Subject: Remote-controlled mower for steep banks

Hello,

We look after road banks, orchards and solar farms. Our crews still cut the steep parts on foot, and we have had two bad falls. We need a remote-controlled tracked slope mower in the 1000 mm class, driven by an operator who stands clear. We would take and resell 300 a year.

It must work on banks of up to 45 degrees at 2.5 km/h or more, and clear at least 850 mm in a pass. Cutting height must be adjustable from the handset, from 40 mm or lower up to 150 mm or more. The ground is often soft, so please keep the average ground pressure under 15 kPa. It should work for four hours at half load before it is refuelled or recharged.

It has to pass under panel tables whose lower edge is 800 mm above the ground, at any cutting height. Our trailers take 1.6 m by 1.8 m and 450 kg. It must drive onto them with the blades stopped. Our chargers are 24 V.

It will be hosed down, left in the rain and run into trees. The front must carry the whole downhill push of the machine when it comes to rest against a trunk. Guards must follow ISO 5395. Blades must stop within 5 s of a stop command, and a lost signal or a rollover must stop everything.

Production cost should stay under €9,000, with no more than €25,000 of tooling. The maker is a mid-sized farm-machinery firm with its own fabrication, machining and paint shops. It buys from the usual regional foundries, forges, moulders, press shops, rubber and electronics firms, and catalogue suppliers.

Regards,
Purchasing, grounds maintenance

---

**What a 45-degree bank asks**

I start from a nominal 350 kg. The groups then add up to more: frame 63, tracks 48, wheels 63, gearmotors 34, deck 68, engine and generator 45, lift 29, box and tank 51, in all 401 kg. I work every load at 401 kg.

- Downhill push: 401 × 9.81 × sin 45° = 2780 N.
- Each of eight bottom rollers: 401 × 9.81 / 8 = 490 N.
- Lifted deck with engine and generator: (68 + 45) × 9.81 = 1110 N. With posts, linkage and friction I take 1320 N, 660 N a side.

**Decisions**

1. **The deck hangs between the tracks.** A deck ahead of the tracks would make a narrower machine, but 1216 mm of deck in front of 1556 mm of tracks is far over the 1.8 m trailer. Between them, a 1020 mm deck, two 15 mm gaps and two 180 mm tracks give 1410 mm. The price is that each track reaches 220 mm beyond the cut.

2. **An engine turns the blades, and electric motors turn the tracks.** Four hours at about 5 kW is 20 kWh. That is some 500 kg of lead-acid batteries, or about €5,000 of lithium at €250 per kWh, over half the cost aim. Hydraulic track drive needs the engine running, and the blades turn with it. So an 11 kW engine drives the blades and a 3 kW generator. Two 12 V, 35 Ah batteries make 24 V and move the machine with the engine off.

3. **The engine rides on the deck.** On the frame, whose top is at 482 mm, its fan ring would reach 482 + 333 = 815 mm, over the 800 mm limit, and the belt would have to follow 140 mm of lift. On the deck the belts stay in one plane. The lift then carries the engine too, and there is no room for a blade clutch.

4. **Track drive.** The bought track has 40 links of 84 mm, so a ten-tooth sprocket pulls at 10 × 84 / 2π = 133.7 mm. Holding at 45° takes 2780 × 0.1337 / 2 = 186 N m a side. With an eighth for rolling drag, climbing takes about 210. A 2 kW motor at 3000 rpm gives 6.4 N m; × 50 × 0.8 = 255 N m, rated at 250. Speed is 60 × 0.84 m a minute, or 3.0 km/h. The 12 N m spring brake on the motor shaft holds through the same 50:1: 12 × 50 = 600 N m.

5. **Running gear without springs.** Four rollers a side span 854 mm. Pressure is 3934 N / (2 × 0.18 × 0.854 m) = 12.8 kPa. Bottom rollers, idlers and sprockets are sand-cast ductile iron. A roller turned from bar would start at 11 kg and end near 3 kg, and 2,400 are needed a year. An M16 screw pushes each idler fork forward; the fork can draw back 46 mm to fit the track.

6. **A frame of one square tube.** Rails, front and legs are 50 × 50 × 3 S235. With the downhill push on the middle of the front tube, and no help from the rails' stiffness, the moment is 2780 × 0.824 / 4 = 573 N m. Over 7.8 cm³ that is 73 MPa against 235. Crush sleeves keep through-bolts from squeezing the tubes.

7. **Two actuators lift four corners.** Four vertical screws would double the bought actuators. Here each actuator turns two bell cranks joined by a link, and hangers lift the deck. Two 30 mm posts in plain bushes keep it from swinging. A rod stroke of 72 mm gives 140 mm of lift in 12 s. The rod works hardest at the top, where the last 5 mm of lift take 1.7 mm of stroke: 660 × 5 / 1.7 = 1.9 kN of the rated 4 kN. One side can lead the other by 8 mm, so a controller keeps them in step.

8. **A folded deck.** A press die for a deck this size would exceed the tooling allowance. A 3 mm sheet with two folded sides and two rolled rims needs none. Ribs and an 8 mm engine plate stiffen it.

9. **Blade drive.** The belt runs on datum diameters of 100 and 190 mm, so the rotor turns at 3300 / 1.9 = 1740 rpm and the tips at 88 m/s. Two swinging blades cut 970 mm. The hub is a bell, so the belt runs round the lower bearing. The skirts hang 6 mm below the cutting plane, where ISO 5395 asks 3 mm.

10. **One stop loop.** The stop button and a tilt switch are normally closed, in series, in the relays' supply. Opening the loop, or losing the signal, drops the contactor, closes all brakes and earths the ignition.

**Making 300 a year**

- Tubes: sawn, mitred, drilled, MIG welded.
- Plates, levers, deck, box: laser cut, folded where needed. Holes for pins and threads are finished after cutting, so a tool must be able to reach them.
- Rims and skirt strips: laser-cut strip, each rolled to a single radius.
- Bottom rollers, idlers, sprockets: sand cast with draft; seats, bores and hub faces turned, and the rims of rollers and idlers; the sprocket keeps its cast teeth.
- Carrier rollers, axles, pins, spindle, hub, pulleys: turned C45, zinc plated.
- Spindle housing: turned from thick aluminium tube.
- Blades: laser cut, cranked, hardened to 44 HRC, ground.
- Tank front: punched and beaded on a turret press, then folded.
- Skirts and lid seal: cut from rubber sheet.
- Bought: tracks, bearings, belts, engine, generator, gearmotors, actuators, batteries, switchgear, radio set, vent cowls.

Long or thin sheet pieces do not fit the tumbler, so their edges are broken by hand.

**Cables and hoses that follow the deck**

Generator, starter, engine loom and fuel hose hang in bows long enough for the whole lift, with clips on rail, cross tube and deck. Motor leads enter the box through its floor. The main switch sits on the tray, so only thin plugged leads hang on the lid. The tank has an outlet at each end, so one stays wet on a bank.

**Building and servicing**

1. Weld and coat frame, forks, deck, box and tank.
2. Fit rollers, idlers, gearmotors and sprockets.
3. Build the deck on a bench with posts, generator, spindle, engine, belts, blades and skirts.
4. Bring it under the frame; fit bushes, levers, links and actuators.
5. Fit box, tank, batteries and wiring.
6. Lever on the tracks with the idlers drawn back, tension them, and test the stop loop.

Belts are tensioned from above by jack screws, tracks by one screw a side.

**Check against the brief**

- Deck class and cut: met; 1020 mm deck, 970 mm cut.
- Cutting height: met, 34 to 174 mm, set by radio. The handset is bought with the receiver as one set of six channels: two for the tracks, and one each for lift, start, choke and stop.
- Speed: met, 3.0 km/h.
- 45° bank: drive torque met, 210 of 250 N m. Grip, turning, tipping and engine lubrication at that angle are to be tested. Grip takes a friction coefficient of tan 45° = 1; if the lugs fall short, they need spikes. The centre of gravity is to be worked out first, and the engine's maker must rate it for 45°, or another engine is needed.
- Ground pressure: met, 12.8 kPa average.
- Height: met; 712 mm, and 734 mm over the posts with the deck raised.
- Trailer: met; 1410 × 1556 mm and 401 kg, though well over my nominal 350 kg. A full tank adds 10 kg, which changes no verdict here.
- Travel with blades stopped: met, on the batteries: they hold 24 × 35 = 840 Wh, and a minute at 3.3 kW takes 55 Wh.
- 24 V: met by the two batteries in series. With a charger clipped to their poles and the lid off, a slipped clip or a spark beside the petrol tank can start a fire. So they are charged through a polarised socket in the box's rear panel, 0.7 m from the fuel filler and capped against the hose, with a 15 A fuse at the battery's pole. It takes chargers of up to 10 A; the plug for the charger's lead comes with the machine. What current the buyer's chargers give is still to be asked.
- Four hours: 13 litres at about 2.5 l/h gives 5 h; to be tested.
- Front push: met at the middle of the front tube, 73 of 235 MPa. The tracks stand 68 mm further forward, and a trunk against one loads idler, fork and M16 screw. That case and the blow at 3.0 km/h must be worked out before release.
- Rain and hosing: seals, glands and drains are provided; to be tested. A filter mat alone lets a jet through, so each of the box's side vents has a baffled cowl, open below and screwed on over a bead of sealant. Its passages, 120 × 26 = 3120 mm², are no tighter than the vent's 3050 mm², but the turns cost some air: the box's temperature at full load is to be tested with the cowls on.
- Blade stop: estimated at 3 s; the rotors' inertia against the 12 N m brake is still to be calculated, and the stop is to be tested.
- Guards: skirt depth met; the rest of ISO 5395 to be tested.
- Lost signal and rollover: provided for; to be tested.
- Cost and tooling: not costed; both need suppliers' quotes. Folded sheet, sand castings and two actuators serve them.

Trade-offs I accept: the deck does not float, and the tracks have no suspension. One hazard stays open: the blades turn whenever the engine runs. Either ISO 5395 allows this and the buyer agrees, or room must be made for a blade clutch. In any case nobody may stand at the engine as it starts. A hand-worked choke would bring someone there, so a solenoid works it from the handset, and a spring opens it again. A long full-speed climb at 45° needs 2 × 210 N m × 6.28 rad/s / 0.8 = 3.3 kW at the motors' shafts, more than the generator's 3 kW, so the batteries run down meanwhile; how long they last has yet to be worked out.

design.py (build123d, millimetres) builds the pieces and their assembly, and ends with product, the parts list, where each made piece names the folder of its shop programs. Part 1 of 4:

FILE: design.py
"""Remote-controlled tracked slope mower, 1000 mm class. The front is toward -y, the machine's left toward +x."""
from functools import cache
from math import acos, asin, atan2, ceil, cos, degrees, dist, hypot, radians, sin, sqrt, tan

from build123d import *


SIDES = (-1, 1)  # right, left
BASE = (Align.CENTER, Align.CENTER, Align.MIN)
HANG = (Align.CENTER, Align.CENTER, Align.MAX)
CLEAR = {3: 3.4, 4: 4.5, 5: 5.5, 6: 6.6, 8: 9, 10: 11, 12: 13.5, 16: 17.5, 20: 21}
PITCH = {3: 0.5, 4: 0.7, 5: 0.8, 6: 1, 8: 1.25, 10: 1.5, 12: 1.75, 16: 2, 20: 2.5}
LEAD = 0.5  # lead-in chamfer
EDGE_BREAK = 0.3  # on cut edges that a hand meets: brushed by hand before welding and coating, where a piece is too long or too thin to tumble


def polar(r, angle, about=(0, 0)):
    return about[0] + r * cos(radians(angle)), about[1] + r * sin(radians(angle))


def corners(x, y, about=(0, 0)):
    return [(about[0] + i * x, about[1] + j * y) for i in SIDES for j in SIDES]


# Frame
TUBE, TUBE_WALL, TUBE_R = 50, 3, 6
FRAME_Z, RAIL_X, FRONT_Y, CORNER, RAIL_END = 457, 412, -712, 120, 340
RAIL_START, RAIL_OUT, RAIL_IN = FRONT_Y + CORNER, RAIL_X + TUBE / 2, RAIL_X - TUBE / 2
RAIL_TOP, RAIL_UNDER = FRAME_Z + TUBE / 2, FRAME_Z - TUBE / 2
MITRE, VENT_D = 22.5, 5
FRONT_VENTS, RAIL_VENTS = (-245, -150, 150, 245), (25, 90)
LEG_Y, LEG_LEAN, LEG_TIP_Z, LEG_LAND = (-375, RAIL_END - TUBE / 2), 27.5, 460, 4
CROSS_Z = 365
MOTOR_TUBE_Y, MOTOR_TUBE_Z = 450, 315
CAP_T = 10
CRUSH_D, CRUSH_WALL, CRUSH_HOLE = 15, 2, 15.2  # sleeves that keep bolts from squeezing the tubes, welded and dressed flush
CLIP_T, CLIP_W, CLIP_REACH, CLIP_THREAD = 2, 12, 9, 5  # rubber-lined P-clips; the screw stands CLIP_REACH from the loop
RAIL_CLIP, CROSS_CLIP, DECK_CLIP = (427, 230), (120, 372), (250, 20)  # their screws
CONDUIT, HEAVY, LIGHT, HOSE = 22, 11, 8, 10  # three 16 mm2 cores and the thin ones in a conduit, a 35 mm2 cable, an actuator's lead, fuel hose

# Tracks and wheels
TRACK_X, TRACK_W, TRACK_T, LUG_H, CORD, LINKS = 615, 180, 17, 21, 13.7, 40
HORN_H, HORN_X, SEAM = 20, 21, (2, 1)
POCKET = (45, 34, 17, 15)  # between the steel cores, which seat between the cast teeth with play: length at the mouth and at the floor, width, depth
LUG = [(14, -4), (36, -4), (54, -22), (89, -22), (89, 18), (66, 18), (55, 28), (55, 46), (26, 46), (26, 32), (14, 32)]
ROLLER_Y, ROLLER_R, ROLLER_HALF, ROLLER_WAIST, ROLLER_FLANGE = (-427, -132, 132, 427), 66, 52, 32, (30, 44)
ROLLER_NECK = 28  # between the flanges
ROLLER_Z = LUG_H + TRACK_T + ROLLER_R
CARRIER, CARRIER_DRUM, CARRIER_FLANGE = (-28, 329), 44, 13
SPROCKET, IDLER, WHEEL_R, TEETH, TOOTH = (590, 250), (-647, 262), 120, 10, (32, 22, 14)
WHEEL_HOLES, WHEEL_HOLE_R, IDLER_HOLE, SPROCKET_HOLE = 5, 72, 40, 48
HUB_HALF, IDLER_HUB, IDLER_RIM, WEB_HALF, RIM_DEPTH = 32, 38, 11, 4, 14
SPROCKET_HALF, SPROCKET_HUB, SPROCKET_HUB_OUT, DRAFT = 7, 29, 21, 2
SPROCKET_HUB_IN = 49  # long enough for a 63 key
B6204, B6205, B6206 = (20, 47, 14), (25, 52, 15), (30, 62, 16)
SEAT_PRESS, SEAT_SLIP, BUSH_PRESS = 0.015, 0.01, 0.04  # on the diameter: N7 for outer rings that turn, g6 for inner rings that stand, s6 bushes
AXLE_THREAD, AXLE_DEPTH = 10, 24
SHIM = 1  # at each end of an axle: the wheel goes in with this play, and shims of 0.5 to 1.5 take it up
BEAM_W, BEAM_T, BEAM_TOP, BEAM_HALF, BEAM_END, LOBE, SCALLOP = 146, 4, 202, 440, 482, 38, 40
BEAM_IN, BEAM_SPAN = TRACK_X - BEAM_W / 2, BEAM_W / 2 - BEAM_T
BEAM_WEB_T, BEAM_WEB_Y, BEAM_WEB_DEPTH, BEAM_WEB_PLAY, BEAM_ARCH = 10, 425, 74, 0.3, (57, 20, 12)  # in each beam, behind its motor plate; the arch: half width, metal above it, radius
CHEEK_T, FORK_SPAN, FORK_REACH, FORK_H, FORK_NOSE, FORK_TILT, FORK_BACK_T = 6, 41, 146, 104, 28, 7, 10
BRACKET_FOOT, BRACKET_R = 88, 24
SLEEVE_Y, SLEEVE_WALL, SLEEVE_R, SLIDER, SLIDER_WALL, SLIDER_END, NUT_PLATE_T = (-455, -255), 4.5, 7, 40, 4, -315, 15
# Sleeve and slider are cold-drawn precision tube without an inner bead, the bore 41 and the slider 40, each within 0.25
SLEEVE_Z, TENSION_SCREW = BEAM_TOP + TUBE / 2, 110
FORK_ROOT = polar(FORK_REACH, -FORK_TILT, IDLER)
SLIDER_START = FORK_ROOT[0] + (SLEEVE_Z - FORK_ROOT[1]) * tan(radians(FORK_TILT))
TENSION = SLEEVE_Y[0] - SLIDER_START - TUBE / 2 * tan(radians(FORK_TILT))
PLATE_T, PLATE_BEND, PLATE_Y, PLATE_Z, PLATE_R, PLATE_FLANGE = 10, 16, 399, (135, 348), 98, 58
PLATE_HOLE, PLATE_HOLE_D = (486, 206), 16
GEARBOX_R, GEAR_FLANGE, GEAR_PCD, GEAR_END, GEAR_SHAFT = 62, (88, 14), 150, 367, 30

# Deck lift
PIVOT_Y, UPPER_ARM, UPPER_ANGLE, LOWER_ARM, LOWER_ANGLE, HANGER, LUG_Z = (-320, 85), 114, 108, 160, -44, 155, 237
LINK_T, LINK_X, LINK_H, JOINT_GAP = 10, 447, 30, 1.5
LEVER_X, DECK_LUG_X = LINK_X + LINK_T + JOINT_GAP, LINK_X - JOINT_GAP - LINK_T
TOP_PIN, KNEE = polar(UPPER_ARM, UPPER_ANGLE), polar(LOWER_ARM, LOWER_ANGLE)
HANGER_ANGLE = degrees(asin((FRAME_Z + KNEE[1] - LUG_Z) / HANGER))
LUG_PIN = polar(-HANGER, HANGER_ANGLE, KNEE)
LINK_Y, LINK_Z, LINK_L = PIVOT_Y[0] + TOP_PIN[0], FRAME_Z + TOP_PIN[1], PIVOT_Y[1] - PIVOT_Y[0]
ACTUATOR_X, ACTUATOR_Z, ANCHOR_Y, ROD_Y, PIN = LINK_X + LINK_T / 2, 646, 210, -171, 12
CLEVIS_T, CLEVIS_SPAN, CLEVIS_W, CLEVIS_R, CLEVIS_FOOT = 6, 45, 48, 15, LINK_Z + LINK_H / 2
CLEVIS_X, CLEVIS_LEAN = ACTUATOR_X - CLEVIS_SPAN / 2, -20
FIN_T, FIN_SPAN, FIN_TOP, FIN_HEEL, FIN_WEB = 6, 2 * (ACTUATOR_X - RAIL_OUT), (17, 15), (72, RAIL_TOP - ACTUATOR_Z), 130
FIN_TOE, FIN_LAP = 12, 35
SMALL_BUSH, BIG_BUSH = (12, 14, 20), (22, 25, 32)  # bore, seat, flange
PIVOT_SLEEVE_D, PIVOT_BOSS_D, PIVOT_SHANK, PIVOT_HEAD, PIVOT_THREAD, JOURNAL = 25, 32, 16, (28, 2.5), 27, 12
PIVOT_SOCKET, PIVOT_EDGE = (8, 8, 12), 0.3  # a key in the tail holds the pin while its nut gets 60 N m: across flats, depth, drilled depth
POST_X, POST_Y, POST_D, POST_TOP, POST_STUD, COLLAR = 327, -80, 30, 640, (20, 45), (42, 4, 34, 16)
GUIDE_T, GUIDE_Z, GUIDE_L, GUIDE_REACH, GUIDE_BOLT = 6, (390, 505), 150, 102, 44
LINEAR_BUSH = (45, 123, 74, 10, 60)  # sizes of LMF30L: body, length, flange, its thickness, bolt circle
LINER = (30.3, 30, 33)  # bore, length, relief below it: a post may lean 0.55 degrees, and one side of the deck lead the other by 8
LIFT = (-70, 70)  # cutting heights of 34 to 174, to which the actuators' limit switches are set

# Deck
DECK_Y, DECK_Z, DECK_T, DECK_HALF_L, DECK_R, DECK_HALF_W, DECK_FOOT = -77, 205, 3, 608, 730, 462, (510, 88)
DECK_UNDER, DECK_FLAT = DECK_Z - DECK_T, 457
RIM_H, RIM_ANGLE, SKIRT_T, SKIRT_H, SKIRT_FLAPS, SLIT, STRIP_T, STRIP_H = 28, 38, 5, 102, 7, 3, 3, 24
SKIRT_SCREWS, SKIRT_SCREW_Z, SKIRT_ANGLE = [13.4 * k for k in range(-2, 3)], DECK_UNDER - RIM_H / 2, 37.5
CORNER_X = 436  # the corner plates close the guard from here, behind the skirts' ends, to the side walls
RIB_T, RIB_Y, RIB_DEPTH, RIB_END = 4, (-282, 212), 63, 20  # deep in the middle and at the side walls
MOUNT_T, MOUNT_HALF, MOUNT_Y, MOUNT_EAR, MOUNT_WINDOWS = 8, 110, (-295, 212), (18, 22), ((140, 170), (110, 110))
PAD, PAD_T, POST_HOLE, POST_WASHER = 90, 8, 25, (21, 37, 3)  # the posts' nuts are tightened last, when the bushes have lined the posts up in these holes
STIFFENER_DEPTH = (40, 22)  # under the posts, in the middle and at the ribs
DECK_LUG_FOOT, DECK_LUG_R = 52, 20
GUSSET_X, GUSSET_DEPTH, GUSSET_Y = 390, (45, 6), PIVOT_Y[0] + LUG_PIN[0] - DECK_LUG_FOOT / 2  # under the front lugs' toes; deep at the side wall and at the inner end
ENGINE_Y, ENGINE_Z, ENGINE_BOLT = -180, DECK_Z + MOUNT_T, 90  # 10 inch bolt circle
CRANK_D, CRANK_OUT, CRANK_THREAD = 25.4, 62, (11.11, 1.27)  # SAE J609: 1 inch shaft, 2 7/16 long, tapped 7/16-20 UNF
SPINDLE_Y, GENERATOR_Y, GENERATOR_BOLT, GENERATOR_SHAFT, GENERATOR_FOOT = -8, 132, (78, 50), 19, (92, 75, 18)
GENERATOR_H, BRAKE_D, BRAKE_TOP = 182, 136, 236
# Both belts are set from above: two jack screws push the engine's slide forward, then one pushes the generator aft
ENGINE_SLIDE, GENERATOR_SLIDE, SLIDE_T, SLIDE_BOLT, SLIDE_ARM = (-24, 20), (-12, 15), 10, ((172, -65), (120, 175)), (100, 140, 216)  # from the crankshaft
JACK_T, JACK_FOOT, JACK_H, JACK_SCREW, ENGINE_JACK, GENERATOR_JACK = 10, 32, 13, 70, (126, 72), (70, 33)  # the lugs' outer faces
SPINDLE_Z, SPINDLE_D, SPINDLE_FLANGE, SPINDLE_BOLT, BEARING_Z, SPINDLE_CAP = (155, 292), 74, (104, 10), 31, (155, 255), 7
SHAFT_HEAD, SHAFT_SEAT, SHAFT_PRESS = (44, 5), 32, (0.04, 0.012)  # pressed into the hub and, m5, into the bearings
HUB_Z, HUB_D, HUB_PCD, HUB_PILOT, HUB_POCKET = (128, 182), 116, 96, (68, 4), (164, 150)
GROOVE, GROOVE_PITCH = (9.7, 11, 38), 12  # ISO 4183 SPZ, pulleys over 80: width, depth, angle
CRANK_PULLEY_D, HUB_PULLEY_D, GENERATOR_PULLEY_D = (104, 129), 194, 110  # blades 1740 rpm, 88 m/s; generator 3890 rpm
BLADE_BELT_Z, GENERATOR_BELT_Z, CRANK_PULLEY_Z, GENERATOR_PULLEY_Z, STEP_Z = 163, 192.5, (144, 200), (176, 200), 185
CRANK_RECESS, GENERATOR_BOSS, CRANK_END = 64, 36, ENGINE_Z + SLIDE_T - CRANK_OUT
BAR_T, BAR_MIDDLE, BAR_END, BLADE_PIVOT, CUT = 10, 62, 25, 345, 970
BLADE_T, BLADE_W, BLADE_BENDS, BLADE_BEND_R, BLADE_DROP, BLADE_EDGE, BEVEL = 6, 60, (40, 76), 18, 7.5, (80, 86, 42), 28
BLADE_BOLT, BLADE_PLAY = (26, 40, 5, 32), 0.5  # shoulder, head, its height, length of the M16
BAR_Z = HUB_Z[0] - BAR_T
CUT_Z = BAR_Z - BLADE_PLAY - BLADE_T - BLADE_DROP  # 6 above the skirts' hems, where ISO 5395 asks 3, and below all bolt heads
COVER_T, COVER_HALF, COVER_LIP, COVER_SCREW_X, COVER_SCREW_Y = 1.5, 108, 138, 126, (-160, 170)
END_WASHER_T, LOCK_WASHER = 5, (10.7, 16.6, 2)  # DIN 25201 M10
HOOD, HOOD_T, HOOD_Y, HOOD_Z, HOOD_SCREW = (230, 204, 60), 1.5, 119, 465, 38

# Rear box and tank
BOX_T, BOX_HALF, BOX_Y, BOX_Z, BOX_KNEE, BOX_BEND = 1.5, 468, (RAIL_END + CAP_T, 684), (MOTOR_TUBE_Z + TUBE / 2, 630), (524, 518), 2
FLOOR, LID_GAP, LID_LIP, TRAY_LEDGE, TRAY_LIP = BOX_Z[0] + BOX_T, 0.5, 22, 34, 34
LID_SCREW_X, LID_SCREW_Y, BACK_SCREW_X, BACK_SCREW_Z = (-360, -120, 120, 360), 372, (-420, 0, 420), 360
VENT, VENT_RINGS, VENT_WEB, VENT_EYE, FAN_HOLES = (487, 490), ((21, 29), (38, 46)), 9, 18, 82.5
COWL, COWL_SCREW = (60, 26, 48, 2), (69, 45)  # half width, depth of each of the two passages, half height of the baffle, thickness
TANK_T, TANK_HALF, TANK_Y, TANK_Z = 1.5, 378, (255, 336), (CROSS_Z + TUBE / 2, 618)
DIAMOND, DIAMOND_PITCH, BEAD, BEAD_GAP = 64, 90, (3, 1.5), 7
NECK_AT, NECK_D, NECK_PITCH, NECK_THREAD, NECK_BORE, NECK_H, OUTLET_AT = (338, 296), 48, 2, 18, 40, 34, (345, 273)
OUTLET = (24, 14, 20, 16)  # one at each end of the tank, so that one is under fuel on any bank: boss, its length, spigot, thread
TANK_BOSSES, BOSS_D = corners(300, 65, (0, 505)), 20
BATTERY, BATTERY_X, STRAP_T, STRAP_W, STRAP_BOLT = (195, 130, 166), 97.5, 3, 30, 226  # size U1
STOP, FOAM, FOAM_AT, FOAM_GAP = (380, 32), (60, 30, 6), (160, 125), 4  # the foam is squeezed by a third
BOARD, BOARD_AT, BOARD_HOLE, STANDOFF = (170, 110, 1.6), (-338, 450), (79, 49), 20
PLUGS = {"lift": (-62, -46), "tilt": (-36, -46), "engine": (2, -46), "contactor": (50, -46), "supply": (-62, 46), "fan": (-36, 46),
         "stop": (-14, 46), "panel": (12, 46), "controller": (38, 46), "receiver": (60, 46)}  # on the board
# On the box's floor: place, size over the ears, rows of screws, studs, sockets, cooling fins
UNITS = {"Motor controller": ((-338, 590), (170, 150, 55), (-60, 60), [(45, -58), (15, -58)], [(-30, -58)], 8),
         "Regulator": ((352, 562), (140, 110, 50), (-40, 40), [(-42, 40), (-14, 40)], [], 8),
         "Contactor": ((195, 560), (92, 56, 70), (0,), [(17, 10), (-17, 10)], [(0, -18)], 0),
         "Main fuse": ((360, 410), (112, 36, 32), (0,), [(-26, 0), (26, 0)], [], 0),
         "Starter fuse": ((350, 486), (112, 36, 32), (0,), [(-26, 0), (26, 0)], [], 0),
         "Board fuse": ((75, 655), (80, 26, 22), (0,), [(14, 0), (-14, 0)], [], 0),
         "Lift fuse": ((-15, 655), (80, 26, 22), (0,), [(14, 0), (-14, 0)], [], 0),
         "Lift controller": ((-180, 552), (140, 50, 30), (0,), [], [(x, -10) for x in (39, 13, -13, -39)], 0),
         "Equaliser": ((0, 555), (100, 50, 25), (0,), [(22, 0), (0, 0), (-22, 0)], [], 0),
         "Brake chopper": ((345, 646), (200, 52, 45), (0,), [(-70, 12), (-70, -12)], [], 8),
         "Tilt switch": ((-100, 660), (70, 30, 20), (0,), [], [(0, 0)], 0),
         "Receiver": ((-195, 660), (88, 36, 16), (0,), [(15, 0)], [(-11, 0)], 0)}
# The conduits end in ring lugs on covered studs; their plugs are at the motors and the generator
TERMINAL_BOX, TERMINAL_BOXES = (24, 48, 40), {"Motor controller": [(57, 0), (57, 50)], "Regulator": [(42, -28)]}
EAR, EAR_T, STUD_H, FAN, FILTER_T = 16, 4, 12, (92, 25), 6
PANEL_X, PANEL_HOLE = {"stop": 0, "lamp": -110, "reset": -180, "meter": -250, "aerial": -380, "charger": -315}, 22.5
FAN_X = BOX_HALF - BOX_T - FILTER_T - FAN[1]
# The main switch stays on a tab of the tray, so that only thin leads with plugs hang on the lid
SWITCH_AT, SWITCH_BODY, SWITCH_FLANGE, SWITCH_SCREW, SWITCH_TAB = (170, 388), (72, 44, 50), (112, 58, 5), 46, (140, 44)
SWITCH_STUDS = {"24 V in": (-26, -10), "24 V out": (26, -10), "12 V in": (-10, 12), "12 V out": (10, 12)}
WALL_GLAND_X, WALL_GLAND_Z = 405, (506, 548)
LEAD_GLANDS = [(side * 450, 560) for side in SIDES]
CONDUIT_GLAND, CABLE_GLANDS = (-WALL_GLAND_X, WALL_GLAND_Z[0]), [(-WALL_GLAND_X, WALL_GLAND_Z[1]), *[(WALL_GLAND_X, z) for z in WALL_GLAND_Z]]
SEAL_T, SEAL_GAP, GLAND_THREAD = 2, 1.6, 10  # the glands' washers and the lid's seal are squeezed by a fifth
FLOOR_GLANDS = [(side * 85, SPROCKET[0]) for side in SIDES]
DRAINS, DRAIN_D = [(side * 457, y) for side in SIDES for y in (364, 670)], 6  # one in each corner, for any slope
SLOPE = degrees(atan2(BOX_Z[1] - BOX_KNEE[1], BOX_Y[1] - BOX_KNEE[0]))


# Sketches that several pieces share

def outline(points, radii=()):
    """A polygon; radii maps a point's number to the radius that rounds it."""
    with BuildSketch() as sketch:
        area = sum(a[0] * b[1] - a[1] * b[0] for a, b in zip(points, [*points[1:], points[0]]))
        Polygon(*(points if area > 0 else points[::-1]), align=None)
        for k, r in dict(radii).items():
            fillet(sketch.vertices().sort_by_distance((*points[k], 0))[0], r)
    return sketch.sketch


def beside(points, gap):
    """The line that runs gap to the left of the one through points."""
    ways = [Vector(b[0] - a[0], b[1] - a[1]).normalized() for a, b in zip(points, points[1:])]
    lefts = [Vector(-w.Y, w.X) for w in ways]
    shifts = [(a + b) * (gap / (1 + a.dot(b))) for a, b in zip([lefts[0], *lefts], [*lefts, lefts[-1]])]
    return [(p[0] + s.X, p[1] + s.Y) for p, s in zip(points, shifts)]


def folded(points, t, r):
    """The section of a sheet with inside radius r, whose metal lies to the left of points."""
    radii, last = {}, 2 * len(points) - 1
    for k, (a, b, c) in enumerate(zip(points, points[1:], points[2:]), 1):
        left = (b[0] - a[0]) * (c[1] - b[1]) > (b[1] - a[1]) * (c[0] - b[0])
        radii[k], radii[last - k] = (r + t, r) if left else (r, r + t)
    return outline([*points, *beside(points, t)[::-1]], radii)


def tangents(circles):
    """For a band laid anticlockwise round circles (x, y, r): the direction of the normal where it leaves each."""
    return [degrees(atan2(b[1] - a[1], b[0] - a[0]) - asin((b[2] - a[2]) / dist(a[:2], b[:2]))) - 90 for a, b in zip(circles, [*circles[1:], circles[0]])]


def wrap(circles, grow=0):
    """The area inside a band that is laid round circles."""
    leaves = tangents(circles)
    with BuildSketch() as sketch:
        with BuildLine():
            for k, (x, y, r) in enumerate(circles):
                after = circles[(k + 1) % len(circles)]
                CenterArc((x, y), r + grow, leaves[k - 1] % 360, (leaves[k] - leaves[k - 1]) % 360)
                Line(polar(r + grow, leaves[k], (x, y)), polar(after[2] + grow, leaves[k], after))
        make_face()
    return sketch.sketch


def turned(half, radii=()):
    """The half section (radius, height) of a round piece, ready to revolve about z."""
    return Plane.XZ * outline(half, radii)


def hollow_section(size, wall, r):
    with BuildSketch(Plane.YZ) as sketch:
        RectangleRounded(size, size, r)
        RectangleRounded(size - 2 * wall, size - 2 * wall, r - wall, mode=Mode.SUBTRACT)
    return sketch.sketch


def sawn(length, start=0, end=0, size=TUBE, wall=TUBE_WALL, r=TUBE_R):
    """Square tube along x from 0, its ends mitred about z."""
    with BuildPart() as tube:
        extrude(Pos(-size) * hollow_section(size, wall, r), length + 2 * size, dir=(1, 0, 0))
        split(bisect_by=Plane((0, 0, 0), z_dir=(1, -tan(radians(start)), 0)), keep=Keep.TOP)
        split(bisect_by=Plane((length, 0, 0), z_dir=(1, -tan(radians(end)), 0)), keep=Keep.BOTTOM)
    return tube.part


def ring(bore, outside, height, edge=LEAD):
    a, b = bore / 2, outside / 2
    with BuildPart() as part:
        revolve(turned([(a + edge, 0), (b - edge, 0), (b, edge), (b, height - edge), (b - edge, height), (a + edge, height), (a, height - edge), (a, edge)] if edge else
                       [(a, 0), (b, 0), (b, height), (a, height)]), Axis.Z)
    return part.part


def brushed(blank, t, where=lambda edge: True):
    """A piece cut from sheet of thickness t, its cut edges broken on both faces."""
    def across(edge):
        return abs(edge.length - t) < 0.001

    with BuildPart() as piece:
        add(blank)
        sides = [face for face in piece.faces() if face.area < t * face.outer_wire().length / 2 and any(map(across, face.edges()))]
        chamfer([edge for face in sides for edge in face.edges() if not across(edge) and not edge.is_closed and where(edge)], EDGE_BREAK)
    return piece.part


def both_ends(half):
    """A half section that is the same on both sides of z = 0."""
    return [*half, *[(r, -z) for r, z in half[::-1]]]


# Frame

def make_side_rail():
    with BuildPart() as rail:
        add(sawn(RAIL_END - RAIL_START, MITRE))
        with BuildSketch(Plane.XZ):
            with Locations([(y - RAIL_START, 0) for y in PIVOT_Y]):
                Circle(PIVOT_SLEEVE_D / 2)
            with Locations([(POST_Y + k * GUIDE_BOLT - RAIL_START, 0) for k in SIDES]):
                Circle(CRUSH_HOLE / 2)
        extrude(amount=TUBE, both=True, mode=Mode.SUBTRACT)
        with Locations([(x, 0) for x in RAIL_VENTS]):
            Cylinder(VENT_D / 2, TUBE, mode=Mode.SUBTRACT)
        with Locations((RAIL_CLIP[1] - RAIL_START, RAIL_X - RAIL_CLIP[0])):  # tapped in both walls, so that one rail serves both sides
            Cylinder(CLIP_THREAD / 2, TUBE, mode=Mode.SUBTRACT)
    return rail.part


def make_corner_tube():
    with BuildPart() as tube:
        add(sawn(CORNER * sqrt(2), MITRE, -MITRE))
    return tube.part


def make_front_tube():
    with BuildPart() as tube:
        add(sawn(2 * (RAIL_X - CORNER), MITRE, -MITRE))
        with Locations([(RAIL_X - CORNER + x, 0) for x in FRONT_VENTS]):
            Cylinder(VENT_D / 2, TUBE, mode=Mode.SUBTRACT)
    return tube.part


def leg_x(z, face=0):
    """Where a leg's outer face (1), axis (0) or inner face (-1) passes height z."""
    return RAIL_OUT + (LEG_TIP_Z - z) * tan(radians(LEG_LEAN)) + (face - 1) * TUBE / 2 / cos(radians(LEG_LEAN))


def on_leg(x, z):
    """A point of the front view, measured along and across the leg from its upper end."""
    down, out = LEG_TIP_Z - z, x - RAIL_OUT
    return down * cos(radians(LEG_LEAN)) + out * sin(radians(LEG_LEAN)) - LEG_LAND, out * cos(radians(LEG_LEAN)) - down * sin(radians(LEG_LEAN)) + TUBE / 2


LEG_L = on_leg(BEAM_IN, LEG_TIP_Z - (BEAM_IN - leg_x(LEG_TIP_Z, -1)) / tan(radians(LEG_LEAN)))[0] - LEG_LAND
LEG_NOTCHES = [[on_leg(x + i * way, z - j * way) for i, j in ((0, 0), (70, 0), (70, 70), (0, 70))] for x, z, way in ((RAIL_OUT, RAIL_UNDER, -1), (BEAM_IN, BEAM_TOP, 1))]


def make_leg():
    with BuildPart() as leg:
        add(sawn(LEG_L))
        for notch in LEG_NOTCHES:  # the ends straddle the corners of rail and beam
            extrude(outline(notch, {0: TUBE_R}), TUBE, both=True, mode=Mode.SUBTRACT)
    return leg.part


def make_cross_tube():
    with BuildPart() as tube:
        add(sawn(2 * leg_x(CROSS_Z, -1), LEG_LEAN, -LEG_LEAN))
        with Locations((leg_x(CROSS_Z, -1), 0, 0)):
            Cylinder(VENT_D / 2, TUBE, mode=Mode.SUBTRACT)
            with Locations([(side * CROSS_CLIP[0], CROSS_CLIP[1] - CROSS_Z) for side in SIDES]):
                Cylinder(CLIP_THREAD / 2, TUBE, align=BASE, mode=Mode.SUBTRACT)
    return tube.part


def make_motor_tube():
    half = BEAM_IN - PLATE_T
    with BuildPart() as tube:
        add(sawn(2 * half))
        with Locations([(half + side * STRAP_BOLT, 0) for side in SIDES]):
            Cylinder(CRUSH_HOLE / 2, TUBE, mode=Mode.SUBTRACT)
    return tube.part


def make_crush_sleeve():
    return ring(CRUSH_D - 2 * CRUSH_WALL, CRUSH_D, TUBE, 0)


def tapped_square(size, t, thread, r=TUBE_R):
    with BuildPart() as plate:
        with BuildSketch():
            RectangleRounded(size, size, r)
            if thread:
                Circle(thread / 2, mode=Mode.SUBTRACT)
        extrude(amount=t)
    return plate.part


def make_rail_cap():
    return tapped_square(TUBE, CAP_T, 10)


def make_nut_plate():
    return tapped_square(TUBE, NUT_PLATE_T, 16)


def make_slider_cap():
    return tapped_square(SLIDER - 3, CAP_T, 0)


def track_beam_blank():
    """Drawn about the line of the roller axles."""
    top = BEAM_TOP - ROLLER_Z
    bend = top - 2 * BEAM_T
    with BuildPart() as beam:
        extrude(Plane.XZ * folded([(BEAM_W / 2, -LOBE), (BEAM_W / 2, top), (-BEAM_W / 2, top), (-BEAM_W / 2, -LOBE)], BEAM_T, BEAM_T), BEAM_END, both=True)
        with BuildSketch(Plane.YZ) as side:
            add(outline([(-BEAM_HALF, top), (-BEAM_HALF, bend), (-BEAM_END, -LOBE), (BEAM_END, -LOBE), (BEAM_HALF, bend), (BEAM_HALF, top)], {2: 26, 3: 26}))
            for a, b in zip(ROLLER_Y, ROLLER_Y[1:]):
                r = (((b - a) / 2 - 22) ** 2 + SCALLOP ** 2) / (2 * SCALLOP)
                with Locations(((a + b) / 2, SCALLOP - LOBE - r)):
                    Circle(r, mode=Mode.SUBTRACT)
            fillet([v for v in side.vertices() if abs(v.Y + LOBE) < 0.01 and abs(v.X) < ROLLER_Y[-1]], 30)
            with Locations([(y, 0) for y in ROLLER_Y]):
                Circle(CLEAR[AXLE_THREAD] / 2, mode=Mode.SUBTRACT)
        extrude(amount=BEAM_W, both=True, mode=Mode.INTERSECT)
    return beam.part


def make_track_beam():
    return brushed(track_beam_blank(), BEAM_T, lambda edge: edge.center().Z < BEAM_TOP - ROLLER_Z - 2 * BEAM_T)  # both walls, up to the bends


def make_beam_web():
    """Ties the beam's walls and top together where the motor plate is welded on, and arches over the rear roller. Drawn about the middle of its upper edge."""
    half, (arch, crown, r) = BEAM_SPAN - BEAM_WEB_PLAY, BEAM_ARCH
    with BuildPart() as web:
        extrude(both_sides([(half, 0), (half, -BEAM_WEB_DEPTH), (arch, -BEAM_WEB_DEPTH), (arch, -crown)], {0: BEAM_T + 1, 3: r}), BEAM_WEB_T)
    return web.part


GEAR_BOLTS = [polar(GEAR_PCD / 2, 45 + 90 * k) for k in range(4)]


def make_left_motor_plate():
    """Drawn about the sprocket's axis, its outer face at x = 0."""
    front, (low, high) = PLATE_Y - SPROCKET[0], [z - SPROCKET[1] for z in PLATE_Z]
    with BuildPart() as plate:
        extrude(Pos(0, 0, low) * folded([(-PLATE_FLANGE, front), (0, front), (0, PLATE_R + 5)], PLATE_T, PLATE_BEND), high - low, dir=(0, 0, 1))
        with BuildSketch(Plane.YZ):
            add(outline([(front - 1, low), (front + 70, low), polar(PLATE_R, -82), (0, 0), (0, high), (front - 1, high)]))
            Circle(PLATE_R)
            Circle(GEARBOX_R + 0.2, mode=Mode.SUBTRACT)
            with Locations((PLATE_HOLE[0] - SPROCKET[0], PLATE_HOLE[1] - SPROCKET[1])):
                Circle(PLATE_HOLE_D / 2, mode=Mode.SUBTRACT)
            with Locations(GEAR_BOLTS):
                Circle(CLEAR[10] / 2, mode=Mode.SUBTRACT)
        extrude(amount=PLATE_FLANGE + 1, both=True, mode=Mode.INTERSECT)
    return plate.part


def make_right_motor_plate():
    with BuildPart() as plate:
        add(make_left_motor_plate())
        mirror(about=Plane.YZ, mode=Mode.REPLACE)
    return plate.part


def eye_plate(height, foot, r, hole, t, lean=0):
    """A plate that stands on a foot, lean to one side, and narrows to a round eye at the origin."""
    toes = [(lean + k * foot / 2, -height) for k in SIDES]
    touches = [polar(r, degrees(atan2(y, x) + k * acos(r / hypot(x, y)))) for k, (x, y) in zip(SIDES, toes)]
    with BuildPart() as plate:
        with BuildSketch():
            add(outline([*toes, *touches[::-1]]))
            Circle(r)
            Circle(hole / 2, mode=Mode.SUBTRACT)
        extrude(amount=t)
    return plate.part


def make_carrier_bracket():
    return eye_plate(CARRIER[1] - BEAM_TOP, BRACKET_FOOT, BRACKET_R, CLEAR[AXLE_THREAD], CHEEK_T)


def make_tension_sleeve():
    with BuildPart() as sleeve:
        add(sawn(SLEEVE_Y[1] - SLEEVE_Y[0], wall=SLEEVE_WALL, r=SLEEVE_R))
    return sleeve.part


def fin(front, radii):
    """A cheek of the actuator's anchor, drawn about its pin."""
    heel, rail = FIN_HEEL
    with BuildPart() as plate:
        with BuildSketch():
            add(outline([(-14, FIN_TOP[1]), FIN_TOP, FIN_HEEL, (heel, rail - FIN_LAP), (FIN_TOE, rail - FIN_LAP), (FIN_TOE, rail), *front], {0: 12, 1: 13, **radii}))
            Circle(PIN / 2 + 0.1, mode=Mode.SUBTRACT)
        extrude(amount=FIN_T)
    return plate.part


def make_inner_fin():
    """Its foot laps the rail."""
    return fin([(-36, -108), (-6, -45)], {6: 45, 7: 60})


def make_outer_fin():
    return fin([(-14, -20)], {})


def strip(length, width, t):
    with BuildPart() as plate:
        Box(length, width, t, align=BASE)
    return plate.part


def make_fin_web():
    return strip(FIN_SPAN - 2 * FIN_T, FIN_WEB, FIN_T)


def make_fin_block():
    """Ties the outer fin's foot to the inner one's"""
    return strip(FIN_HEEL[0] - FIN_TOE - 10, FIN_LAP - 10, FIN_SPAN - 2 * FIN_T)


def make_pivot_sleeve():
    a, b, c, top = PIVOT_SHANK / 2 + 0.1, PIVOT_SLEEVE_D / 2 - 0.1, PIVOT_BOSS_D / 2, LINK_X + LINK_T - RAIL_OUT
    with BuildPart() as sleeve:
        revolve(turned([(a, -TUBE), (b - LEAD, -TUBE), (b, LEAD - TUBE), (b, 0), (c, 0), (c, top - LEAD), (c - LEAD, top), (a + PIVOT_EDGE, top), (a, top - PIVOT_EDGE)]), Axis.Z)
    return sleeve.part


# Running gear

def make_slider():
    with BuildPart() as slider:
        add(sawn(SLIDER_END - SLIDER_START, FORK_TILT, size=SLIDER, wall=SLIDER_WALL))
    return slider.part


def make_fork_cheek():
    with BuildPart() as cheek:
        with BuildSketch():
            add(outline([(FORK_REACH, -FORK_H / 2), (FORK_REACH, FORK_H / 2), (-FORK_NOSE, FORK_NOSE), (-FORK_NOSE, -FORK_NOSE)], {2: 18, 3: 18}))
            Circle(CLEAR[AXLE_THREAD] / 2, mode=Mode.SUBTRACT)
        extrude(amount=CHEEK_T)
    return cheek.part


def make_fork_back():
    with BuildPart() as back:
        with BuildSketch():
            Rectangle(2 * FORK_SPAN, FORK_H - 4)
            Circle(6, mode=Mode.SUBTRACT)  # vent for the slider
        extrude(amount=FORK_BACK_T)
    return back.part


def seats(bearing, half):
    """The bore of a wheel from its middle outward: a bearing seat with shoulder and lead-in."""
    r, floor = (bearing[1] - SEAT_PRESS) / 2, half - bearing[2]
    return [(r - 3, floor), (r, floor), (r, half - LEAD), (r + LEAD, half)]


def roller_blank(stock=0):
    """The outside of a bottom roller from its end inward; the flanges' faces have draft."""
    lean = (ROLLER_R - ROLLER_WAIST) * tan(radians(DRAFT + 1))
    inner, outer = ROLLER_FLANGE
    return [(ROLLER_WAIST, ROLLER_HALF + stock), (ROLLER_WAIST, outer), (ROLLER_R + stock, outer - lean), (ROLLER_R + stock, inner + lean), (ROLLER_NECK, inner)]


def make_roller():
    with BuildPart() as roller:
        revolve(turned(both_ends([*seats(B6204, ROLLER_HALF), *roller_blank()]), {5: 3, 8: 5, 9: 5, 12: 3}), Axis.Z)
    return roller.part


def make_carrier_roller():
    with BuildPart() as roller:
        revolve(turned(both_ends([*seats(B6204, HUB_HALF), (CARRIER_DRUM - 2, HUB_HALF), (CARRIER_DRUM, HUB_HALF - 2), (CARRIER_DRUM, CARRIER_FLANGE + 2),
                                  (ROLLER_R - 2, CARRIER_FLANGE - 1), (ROLLER_R, CARRIER_FLANGE - 3)])), Axis.Z)
    return roller.part


def drafted_hole(d, half):
    """A cast hole that narrows to d at the parting."""
    flare = half * tan(radians(DRAFT + 1))
    with BuildPart() as hole:
        revolve(turned([(0, -half), (d / 2 + flare, -half), (d / 2, 0), (d / 2 + flare, half), (0, half)]), Axis.Z)
    return hole.part


def idler_blank(stock=0):
    """The outside of the idler from the hub's face to the rim."""
    return [(IDLER_HUB - 1.5, HUB_HALF + stock), (IDLER_HUB, WEB_HALF), (WHEEL_R - RIM_DEPTH - 2, WEB_HALF), (WHEEL_R - RIM_DEPTH, IDLER_RIM), (WHEEL_R + stock, IDLER_RIM)]


def make_idler():
    with BuildPart() as idler:
        revolve(turned(both_ends([*seats(B6205, HUB_HALF), *idler_blank()]), {5: 6, 6: 4, 11: 4, 12: 6}), Axis.Z)
        with PolarLocations(WHEEL_HOLE_R, WHEEL_HOLES):
            add(drafted_hole(IDLER_HOLE, IDLER_RIM), mode=Mode.SUBTRACT)
    return idler.part


def sprocket_blank(stock=0):
    root, tip, high = TOOTH
    half = degrees(asin(root / 2 / WHEEL_R))
    with BuildPart() as blank:
        with BuildSketch() as disc:
            with BuildLine():
                for k in range(TEETH):
                    a = k * 360 / TEETH
                    crown = degrees(asin(tip / 2 / (WHEEL_R + high)))
                    Polyline(polar(WHEEL_R, a - half), polar(WHEEL_R + high, a - crown), polar(WHEEL_R + high, a + crown), polar(WHEEL_R, a + half))
                    CenterArc((0, 0), WHEEL_R, a + half, 360 / TEETH - 2 * half)
            make_face()
            fillet(disc.vertices(), 3)
        extrude(amount=SPROCKET_HALF, taper=DRAFT, both=True)
        outer, inner = ([(0, k * (end + stock)), (SPROCKET_HUB - end * tan(radians(DRAFT)), k * (end + stock)), (SPROCKET_HUB, k * SPROCKET_HALF), (SPROCKET_HUB + 10, k * SPROCKET_HALF)]
                        for k, end in ((1, SPROCKET_HUB_OUT), (-1, SPROCKET_HUB_IN)))
        revolve(turned([*outer, *inner[::-1]], {2: 6, 5: 6}), Axis.Z)
        with PolarLocations(WHEEL_HOLE_R, WHEEL_HOLES):
            add(drafted_hole(SPROCKET_HOLE, SPROCKET_HALF + 1), mode=Mode.SUBTRACT)
    return blank.part


KEYS = {GEAR_SHAFT: (8, 7, 4), CRANK_D: (6.35, 6.35, 3.5), GENERATOR_SHAFT: (6, 6, 3.5)}  # DIN 6885 and 1/4 inch: width, height, depth in the shaft


def keyway_to(d):
    return d / 2 - KEYS[d][2] + KEYS[d][1] + 0.3


def keyed_bore(d, low, high):
    r = d / 2
    with BuildPart() as bore:
        revolve(turned([(0, low), (r + LEAD, low), (r, low + LEAD), (r, high - LEAD), (r + LEAD, high), (0, high)]), Axis.Z)
        with Locations((0, 0, low)):
            Box(keyway_to(d), KEYS[d][0], high - low, align=(Align.MIN, Align.CENTER, Align.MIN))
    return bore.part


def make_sprocket():
    with BuildPart() as sprocket:
        add(sprocket_blank())
        add(keyed_bore(GEAR_SHAFT, -SPROCKET_HUB_IN, SPROCKET_HUB_OUT), mode=Mode.SUBTRACT)
    return sprocket.part


def axle(bearing, half, span):
    """A fixed axle: a collar between the bearings, and both ends tapped."""
    r, floor, t, end = (bearing[0] - SEAT_SLIP) / 2, half - bearing[2], AXLE_THREAD / 2, span - SHIM - 0.1
    core = t - PITCH[AXLE_THREAD] / 2
    with BuildPart() as part:
        revolve(turned(both_ends([(0, end - AXLE_DEPTH - 5 - 0.6 * core), (core, end - AXLE_DEPTH - 5), (core, end - AXLE_DEPTH), (t, end - AXLE_DEPTH), (t, end),
                                  (r - LEAD, end), (r, end - LEAD), (r, floor), (bearing[0] / 2 + 2.5, floor)])), Axis.Z)
    return part.part


def make_roller_axle():
    return axle(B6204, ROLLER_HALF, BEAM_SPAN)


def make_carrier_axle():
    return axle(B6204, HUB_HALF, FORK_SPAN)


def make_idler_axle():
    return axle(B6205, HUB_HALF, FORK_SPAN)


def make_roller_spacer():
    return ring(B6204[0] + 0.2, B6204[0] + 7, BEAM_SPAN - SHIM - ROLLER_HALF)


def make_carrier_spacer():
    return ring(B6204[0] + 0.2, B6204[0] + 7, FORK_SPAN - SHIM - HUB_HALF)


def make_idler_spacer():
    return ring(B6205[0] + 0.2, B6205[0] + 7, FORK_SPAN - SHIM - HUB_HALF)


def make_end_washer():
    """For an M10 or a 7/16 inch bolt."""
    return ring(11.5, 38, END_WASHER_T)


TRACK_PATH = [(*SPROCKET, WHEEL_R), (*CARRIER, ROLLER_R), (*IDLER, WHEEL_R), (ROLLER_Y[0], ROLLER_Z, ROLLER_R), (ROLLER_Y[-1], ROLLER_Z, ROLLER_R)]


def track_places(shift):
    """For each link, from the sprocket's rearmost point: a point of the track's inner face, and the direction of its outward normal."""
    leaves, runs = tangents(TRACK_PATH), []
    for k, (y, z, r) in enumerate(TRACK_PATH):
        after, turn = TRACK_PATH[(k + 1) % len(TRACK_PATH)], (leaves[k] - leaves[k - 1]) % 360
        runs.append((radians(turn) * (r + CORD), (y, z), r, leaves[k - 1], turn))
        runs.append((dist(polar(r, leaves[k], (y, z)), polar(after[2], leaves[k], after)), (y, z), r, leaves[k], 0))
    whole, places = sum(run[0] for run in runs), []
    for k in range(LINKS):
        s = (radians(-leaves[-1] % 360) * (WHEEL_R + CORD) + (k + shift) * whole / LINKS) % whole
        for length, centre, r, angle, turn in runs:
            if s <= length:
                break
            s -= length
        angle += turn * s / length
        places.append((polar(0 if turn else s, angle + 90, polar(r, angle, centre)), angle))
    return places


def make_track():
    def frames(shift):
        return [Location(Plane((0, *p), x_dir=(1, 0, 0), z_dir=(0, *polar(1, angle)))) * Rot(0, 0, 180) for p, angle in track_places(shift)]

    mouth, floor, wide, deep = POCKET
    with BuildPart() as pocket:
        extrude(Plane.YZ * outline([(-floor / 2, deep), (floor / 2, deep), (mouth - floor / 2, -deep), (floor / 2 - mouth, -deep)]), wide / 2, both=True)
    with BuildPart() as link:
        for side in SIDES:
            extrude(Pos(0, -12, TRACK_T - 7) * outline([(side * x, y) for x, y in LUG]), LUG_H + 7, dir=(0, 0, 1), taper=12)
            extrude(Pos(side * HORN_X, 0, 4) * outline([(-7, -15), (7, -15), (7, 15), (-7, 15)]), HORN_H + 4, dir=(0, 0, -1), taper=10)
        with Locations((0, 2, TRACK_T)):
            Box(44, 22, 8)
    with BuildPart() as track:
        extrude(Plane.YZ * wrap(TRACK_PATH, TRACK_T), TRACK_W / 2, both=True)
        chamfer([e for face in track.faces().filter_by(Axis.X) for e in face.edges()], 5)
        extrude(Plane.YZ * wrap(TRACK_PATH, TRACK_T + SEAM[1]), SEAM[0] / 2, both=True)  # the mould's seam
        extrude(Plane.YZ * wrap(TRACK_PATH), TRACK_W, both=True, mode=Mode.SUBTRACT)
        with Locations(frames(0)):
            add(pocket.part, mode=Mode.SUBTRACT)
        with Locations(frames(0.5)):
            add(link.part)
        split(bisect_by=Plane.XY.offset(0.001))  # the lugs under the end rollers are pressed flat
    return track.part


def shaft_end(d, shoulder, length, thread=10):
    """A keyed shaft along z from its shoulder at z = 0, tapped at its end."""
    w, _, depth = KEYS[d]
    with BuildPart() as shaft:
        Cylinder(shoulder[0] / 2, shoulder[1], align=HANG)
        Cylinder(d / 2 - 0.01, length, align=BASE)
        chamfer(shaft.edges().group_by(Axis.Z)[-1], 1)
        with BuildSketch(Plane.YZ.offset(d / 2 - depth)):
            with Locations((0, length / 2)):
                SlotOverall(key_length(length), w, rotation=90)
        extrude(amount=depth, mode=Mode.SUBTRACT)
        with Locations((0, 0, length)):
            Cylinder(thread / 2, 24, align=HANG, mode=Mode.SUBTRACT)
    return shaft.part


def key_length(shaft):
    return max(n for n in (16, 31.75, 63) if n < shaft - 4)


def key(d, length):
    w, h, depth = KEYS[d]
    with BuildPart() as part:
        with BuildSketch(Plane.YZ.offset(d / 2 - depth)):
            with Locations((0, length / 2)):
                SlotOverall(key_length(length), w, rotation=90)
        extrude(amount=h)
    return part.part


GEAR_NOSE, GEAR_OUT = TRACK_X - SPROCKET_HUB_IN - BEAM_IN, SPROCKET_HUB_IN + SPROCKET_HUB_OUT - 2


def make_gearmotor():
    """Nose, flange, gearbox, motor and brake along z; the flange's back is at z = 0."""
    r, t = GEAR_FLANGE
    with BuildPart() as case:
        revolve(turned([(20.1, 10), (20.1, GEAR_NOSE - 2), (42, GEAR_NOSE - 2), (52, t), (r - 2, t), (r, t - 2), (r, 0), (GEARBOX_R, 0), (GEARBOX_R, -12), (GEARBOX_R - 2, -14),
                        (GEARBOX_R - 2, -125), (GEARBOX_R, -127), (GEARBOX_R, -145), (57, -147), (57, -300), (60, -302), (60, -318), (50, -320), (50, 6 - GEAR_END), (44, -GEAR_END),
                        (14, -GEAR_END), (14, -GEAR_END - 14), (0, -GEAR_END - 14), (0, 10)]), Axis.Z)
        with Locations(GEAR_BOLTS):
            Cylinder(CLEAR[10] / 2, t, align=BASE, mode=Mode.SUBTRACT)
    return case.part


# Deck lift

def make_lever():
    with BuildPart() as lever:
        with BuildSketch() as shape:
            add(wrap([(0, 0, 19), (*TOP_PIN, 15)]))
            add(wrap([(3, -6, 36), (*KNEE, 18)]))
            fillet([v for v in shape.vertices() if 15 < v.Y < 45 and abs(v.X) < 30 and abs(dist((v.X, v.Y), (3, -6)) - 36) < 0.01 and v.X < 20], 45)
            Circle(BIG_BUSH[1] / 2, mode=Mode.SUBTRACT)
            with Locations(TOP_PIN):
                Circle(SMALL_BUSH[1] / 2, mode=Mode.SUBTRACT)
            with Locations(KNEE):
                Circle(5, mode=Mode.SUBTRACT)
        extrude(amount=LINK_T)
    return lever.part


def make_hanger():
    with BuildPart() as hanger:
        with BuildSketch():
            SlotCenterPoint((HANGER / 2, 0), (HANGER, 0), 36)
            with Locations((0, 0), (HANGER, 0)):
                Circle(SMALL_BUSH[1] / 2, mode=Mode.SUBTRACT)
        extrude(amount=LINK_T)
    return hanger.part


def link_blank():
    with BuildPart() as link:
        with BuildSketch():
            SlotCenterPoint((LINK_L / 2, 0), (LINK_L, 0), LINK_H)
            with Locations((0, 0), (LINK_L, 0)):
                Circle(5, mode=Mode.SUBTRACT)
        extrude(amount=LINK_T)
    return link.part


def make_link():
    return brushed(link_blank(), LINK_T)


def make_clevis_cheek():
    return eye_plate(ACTUATOR_Z - CLEVIS_FOOT, CLEVIS_W, CLEVIS_R, PIN + 0.2, CLEVIS_T, CLEVIS_LEAN)


def make_clevis_foot():
    return strip(CLEVIS_SPAN - 2 * CLEVIS_T, CLEVIS_W - 4, LINK_T)


PIVOT_GRIP = LINK_X + LINK_T - RAIL_IN


def pivot_pin_blank():
    """The shoulder is at z = 0; M16 on the end."""
    j, s, (head, high), end = BIG_BUSH[0] / 2 - 0.03, PIVOT_SHANK / 2, PIVOT_HEAD, -PIVOT_GRIP - PIVOT_THREAD
    with BuildPart() as pin:
        revolve(turned([(0, end), (s - 1.5, end), (s, end + 1.5), (s, 0), (j - PIVOT_EDGE, 0), (j, PIVOT_EDGE), (j, JOURNAL), (head / 2, JOURNAL),
                        (head / 2, JOURNAL + high - LEAD), (head / 2 - LEAD, JOURNAL + high), (0, JOURNAL + high)]), Axis.Z)
    return pin.part


def make_pivot_pin():
    flats, deep, drilled = PIVOT_SOCKET
    end = -PIVOT_GRIP - PIVOT_THREAD
    with BuildPart() as pin:
        add(pivot_pin_blank())
        revolve(turned([(0, end), (flats / 2, end), (flats / 2, end + drilled), (0, end + drilled + 0.3 * flats)]), Axis.Z, mode=Mode.SUBTRACT)
        extrude(hexagon(flats + 0.1, end), deep, mode=Mode.SUBTRACT)
    return pin.part


BUSH_SCREWS = [polar(LINEAR_BUSH[4] / 2, 45 + 90 * k) for k in range(4)]


def make_guide_bracket():
    """Drawn about the post at the height of the rail's middle, its back toward +x."""
    back, (low, high) = RAIL_IN - POST_X, [z - FRAME_Z for z in GUIDE_Z]
    with BuildPart() as bracket:
        extrude(Plane.XZ * folded([(back - GUIDE_REACH, low), (back, low), (back, high), (back - GUIDE_REACH, high)], GUIDE_T, 7.5), GUIDE_L / 2, both=True)
        Cylinder(LINEAR_BUSH[0] / 2 + 0.3, 200, mode=Mode.SUBTRACT)
        with Locations([(x, y, high) for x, y in BUSH_SCREWS]):
            Cylinder(3, GUIDE_T, align=HANG, mode=Mode.SUBTRACT)
        with Locations([(back, k * GUIDE_BOLT, 0) for k in SIDES]):
            Cylinder(CLEAR[10] / 2, 3 * GUIDE_T, rotation=(0, 90, 0), mode=Mode.SUBTRACT)
    return bracket.part


POST_L = POST_TOP - DECK_Z - POST_WASHER[2]

def make_post():
    r, top, s, stud = POST_D / 2 - 0.01, POST_L, POST_STUD[0] / 2, POST_STUD[1]
    with BuildPart() as post:
        revolve(turned([(0, -stud), (s - 2, -stud), (s, 2 - stud), (s, 0), (r, 0), (r, top - 1), (r - 1, top), (6, top), (6, top - 24), (5.1, top - 24), (5.1, top - 30), (0, top - 33)]), Axis.Z)
    return post.part


def make_post_collar():
    wide, lip, d, high = COLLAR
    a = CLEAR[12] / 2
    with BuildPart() as collar:
        revolve(turned([(a, 0), (wide / 2, 0), (wide / 2, lip - LEAD), (wide / 2 - LEAD, lip), (d / 2, lip), (d / 2, high - 2), (d / 2 - 2, high), (a + LEAD, high), (a, high - LEAD)]), Axis.Z)
    return collar.part


def make_linear_bush():
    (d, length, flange, t, _), (bore, liner, relief) = LINEAR_BUSH, LINER
    with BuildPart() as bush:
        revolve(turned([(relief / 2, t - length), (d / 2 - 1, t - length), (d / 2, t + 1 - length), (d / 2, 0), (flange / 2, 0), (flange / 2, t), (bore / 2, t), (bore / 2, t - liner), (relief / 2, t - liner - 3)]), Axis.Z)
        with Locations(BUSH_SCREWS):
            Cylinder(CLEAR[6] / 2, t, align=BASE, mode=Mode.SUBTRACT)
            with Locations((0, 0, t)):
                Cylinder(5.5, 6, align=HANG, mode=Mode.SUBTRACT)
    return bush.part


def flanged_bush(bore, seat, flange):
    seat += BUSH_PRESS
    with BuildPart() as bush:
        revolve(turned([(bore / 2, 0.1 - JOINT_GAP), (flange / 2, 0.1 - JOINT_GAP), (flange / 2, 0), (seat / 2, 0), (seat / 2, LINK_T - LEAD), (seat / 2 - 0.3, LINK_T), (bore / 2, LINK_T)]), Axis.Z)
    return bush.part


ACTUATOR_MOTOR, MOTOR_END, ACTUATOR_TUBE, ACTUATOR_OUTLET, ROD_L = (72, 30), 140, (122, 256), (34, -4), ANCHOR_Y - ROD_Y


def make_actuator_housing():
    """The rod runs along x from the anchor pin; the motor points along z."""
    with BuildPart() as housing:
        extrude(outline([(19, -17), (75, -24), (ACTUATOR_TUBE[0], -24), (ACTUATOR_TUBE[0], 28), (100, 57), (40, 57), (19, 36)], {0: 6, 4: 18, 5: 18, 6: 10}), 22, both=True)
        fillet(housing.edges().group_by(Axis.Z)[0] + housing.edges().group_by(Axis.Z)[-1], 3)
        extrude(wrap([(0, 0, 12), (22, 2, 14)]), FIN_SPAN / 2 - FIN_T - 0.3, both=True)
        Cylinder(PIN / 2 + 0.05, 30, mode=Mode.SUBTRACT)
        with Locations((*ACTUATOR_MOTOR, 20)):
            Cylinder(25, 22, align=BASE)
            with Locations((0, 0, 20)):
                Cylinder(36, MOTOR_END - 40, align=BASE)
        with Locations((*ACTUATOR_OUTLET, 22)):
            Cylinder(7, 12, align=BASE)  # the lead's outlet
        with Locations([(x, y, -22) for x, y in ((34, -6), (46, 44), (94, 44), (110, -12))]):
            Cylinder(4, 4)
    return housing.part


def make_actuator_cap():
    with BuildPart() as cap:
        with Locations((*ACTUATOR_MOTOR, MOTOR_END)):
            Cylinder(36, 7, align=BASE)
        fillet(cap.edges().group_by(Axis.Z)[-1], 3)
    return cap.part


def make_actuator_tube():
    start, end = ACTUATOR_TUBE
    with BuildPart() as tube:
        with BuildSketch(Plane.YZ.offset(start)):
            Circle(21)
        extrude(amount=end - start)
        with BuildSketch(Plane.YZ.offset(end - 8)):
            Circle(22.5)
        extrude(amount=8)
        with BuildSketch(Plane.YZ.offset(start + 8)):  # limit switches
            with Locations((30, 0)):
                RectangleRounded(28, 24, 3)
        extrude(amount=end - start - 6)
        with BuildSketch(Plane.YZ.offset(start)):
            Circle(15.05)
        extrude(amount=end - start, mode=Mode.SUBTRACT)
    return tube.part


def make_actuator_rod():
    with BuildPart() as rod:
        with BuildSketch(Plane.YZ.offset(ROD_L + 13)):
            Circle(15)
        extrude(amount=-220)
        chamfer(rod.edges().group_by(Axis.X)[-1], 3)
        with Locations((ROD_L, 0, 0)):
            Cylinder(9, CLEVIS_SPAN - 2 * CLEVIS_T - 0.6)
            Cylinder(PIN / 2 + 0.05, 40, mode=Mode.SUBTRACT)
    return rod.part


# Deck: its pieces are drawn about the deck's middle, the top face at z = 0

ENGINE_BOLTS = corners(ENGINE_BOLT, ENGINE_BOLT)
SLIDE_BOLTS = [(side * x, ENGINE_Y + y) for x, y in SLIDE_BOLT for side in SIDES]
GENERATOR_BOLTS = corners(*GENERATOR_BOLT, (0, GENERATOR_Y))
SPINDLE_BOLTS = corners(SPINDLE_BOLT, SPINDLE_BOLT, (0, SPINDLE_Y))
MOUNT_THREADS = [(SLIDE_BOLTS, 10), (GENERATOR_BOLTS + SPINDLE_BOLTS, 8)]
COVER_SCREWS = [(side * COVER_SCREW_X, y) for side in SIDES for y in COVER_SCREW_Y]
SHAFTS = [(ENGINE_Y, ENGINE_SLIDE), (GENERATOR_Y, GENERATOR_SLIDE)]
ARC_Y = DECK_R - DECK_HALF_L  # the centres of the two arcs lie this far beyond the middle
DECK_SIDE = sqrt(DECK_R ** 2 - DECK_FLAT ** 2) - ARC_Y  # half the length of a side wall
DECK_WALL = [(DECK_FOOT[0], DECK_FOOT[1] - DECK_Z), (DECK_HALF_W, 0)]


def on_deck(places):
    return Locations([(x, y - DECK_Y) for x, y in places])


def both_sides(half, radii=()):
    """An outline that is the same on both sides of x = 0."""
    return outline([*half, *[(-x, y) for x, y in half[::-1]]], {j: r for k, r in dict(radii).items() for j in (k, 2 * len(half) - 1 - k)})


def slot(travel, width):
    """The room that a round piece needs to travel along y."""
    with BuildSketch() as sketch:
        with Locations((0, sum(travel) / 2)):
            SlotCenterToCenter(abs(travel[1] - travel[0]), width, rotation=90)
    return sketch.sketch


def deck_shell_blank():
    with BuildPart() as shell:
        extrude(Plane.XZ * folded([*DECK_WALL, *[(-x, z) for x, z in DECK_WALL[::-1]]], DECK_T, DECK_T), DECK_HALF_L + 1, both=True)
        with BuildSketch():
            with BuildLine():
                for k in SIDES:
                    ThreePointArc((-DECK_FLAT, k * DECK_SIDE), (0, k * DECK_HALF_L), (DECK_FLAT, k * DECK_SIDE))
                    Polyline((k * DECK_FLAT, -DECK_SIDE), (k * 600, -DECK_SIDE), (k * 600, DECK_SIDE), (k * DECK_FLAT, DECK_SIDE))
            make_face()
            for y, travel in SHAFTS:
                with on_deck([(0, y)]):
                    add(slot(travel, 50), mode=Mode.SUBTRACT)
            with on_deck([(0, SPINDLE_Y)]):
                RectangleRounded(SPINDLE_D + 2, SPINDLE_D + 2, 7, mode=Mode.SUBTRACT)
            for places, d in (([(k * POST_X, POST_Y) for k in SIDES], POST_HOLE), (COVER_SCREWS, CLEAR[6]), ([DECK_CLIP], CLIP_THREAD), (SLIDE_BOLTS, CLEAR[10]), (GENERATOR_BOLTS, CLEAR[8])):
                with on_deck(places):
                    Circle(d / 2, mode=Mode.SUBTRACT)
        extrude(amount=DECK_Z, both=True, mode=Mode.INTERSECT)
    return shell.part


def make_deck_shell():
    return brushed(deck_shell_blank(), DECK_T)


def make_corner_plate():
    foot, knee, _ = beside([*DECK_WALL, (0, 0)], DECK_T)
    with BuildPart() as plate:
        extrude(outline([(CORNER_X, foot[1]), foot, knee, (CORNER_X, knee[1])], {2: DECK_T}), DECK_T)
    return plate.part


def engine_plate_blank():
    (front, back), (beyond, half) = MOUNT_Y, MOUNT_EAR
    ears = [(u, ENGINE_Y + y + v) for x, y in SLIDE_BOLT for u, v in ((MOUNT_HALF, -half), (x + beyond, -half), (x + beyond, half), (MOUNT_HALF, half))]
    with BuildPart() as plate:
        with BuildSketch():
            with on_deck([(0, 0)]):
                add(both_sides([(MOUNT_HALF, front), *ears, (MOUNT_HALF, back)], {k: 10 for k in range(10)}))
            for (y, _), size in zip(SHAFTS, MOUNT_WINDOWS):
                with on_deck([(0, y)]):
                    RectangleRounded(*size, 30, mode=Mode.SUBTRACT)
            for places, d in (([(0, SPINDLE_Y)], SPINDLE_D + 0.3), *MOUNT_THREADS):
                with on_deck(places):
                    Circle(d / 2, mode=Mode.SUBTRACT)
        extrude(amount=MOUNT_T)
    return plate.part


def make_engine_plate():
    return brushed(engine_plate_blank(), MOUNT_T)


COUNTERSINK = 22.4  # ISO 10642 M10


def engine_slide_blank():
    """About the crankshaft: a U whose arms reach past the spindle to the jack screws."""
    (inner, outer, end), ear, front = SLIDE_ARM, SLIDE_BOLT[0][0] + MOUNT_EAR[0], -ENGINE_BOLT - 16
    bar = ENGINE_BOLT - 18
    half = [(ear, front), (ear, -22), (150, -22), (MOUNT_HALF - 4, -58), (MOUNT_HALF - 4, 70), (outer, 135), (outer, end), (inner, end), (inner, 150), (bar, 102), (bar, front + 24)]
    with BuildPart() as slide:
        with BuildSketch():
            add(both_sides(half, {0: 12, 1: 12, 2: 12, 3: 10, 4: 30, 5: 30, 8: 30, 9: 20, 10: 15}))
            with Locations([(x, y - ENGINE_Y) for x, y in SLIDE_BOLTS]):
                add(slot([-y for y in ENGINE_SLIDE], CLEAR[10]), mode=Mode.SUBTRACT)
            with Locations(ENGINE_BOLTS):
                Circle(CLEAR[10] / 2, mode=Mode.SUBTRACT)
        extrude(amount=SLIDE_T)
    return slide.part


def make_engine_slide():
    with BuildPart() as slide:
        add(brushed(engine_slide_blank(), SLIDE_T))
        with Locations(ENGINE_BOLTS):
            Cone(COUNTERSINK / 2, CLEAR[10] / 2, (COUNTERSINK - CLEAR[10]) / 2, align=BASE, mode=Mode.SUBTRACT)
    return slide.part


def hoop(outside, t, top, low, angle, hole, slits=()):
    """A rolled strip about z, its middle toward +x, the line of its screws at z = 0."""
    with BuildPart() as strip:
        revolve(Rot(0, 0, -angle) * turned([(outside - t, low), (outside, low), (outside, top), (outside - t, top)]), Axis.Z, 2 * angle)
        with Locations([Rot(0, 0, a) * Pos(outside, 0, 0) for a in SKIRT_SCREWS]):
            Cylinder(hole / 2, 4 * t, rotation=(0, 90, 0), mode=Mode.SUBTRACT)
        if slits:
            with Locations([Rot(0, 0, a) * Pos(outside, 0, -RIM_H / 2) for a in slits]):
                Box(4 * t, SLIT, SKIRT_H, align=HANG, mode=Mode.SUBTRACT)
    return strip.part


SLITS = [SKIRT_ANGLE * (2 * k / SKIRT_FLAPS - 1) for k in range(1, SKIRT_FLAPS)]
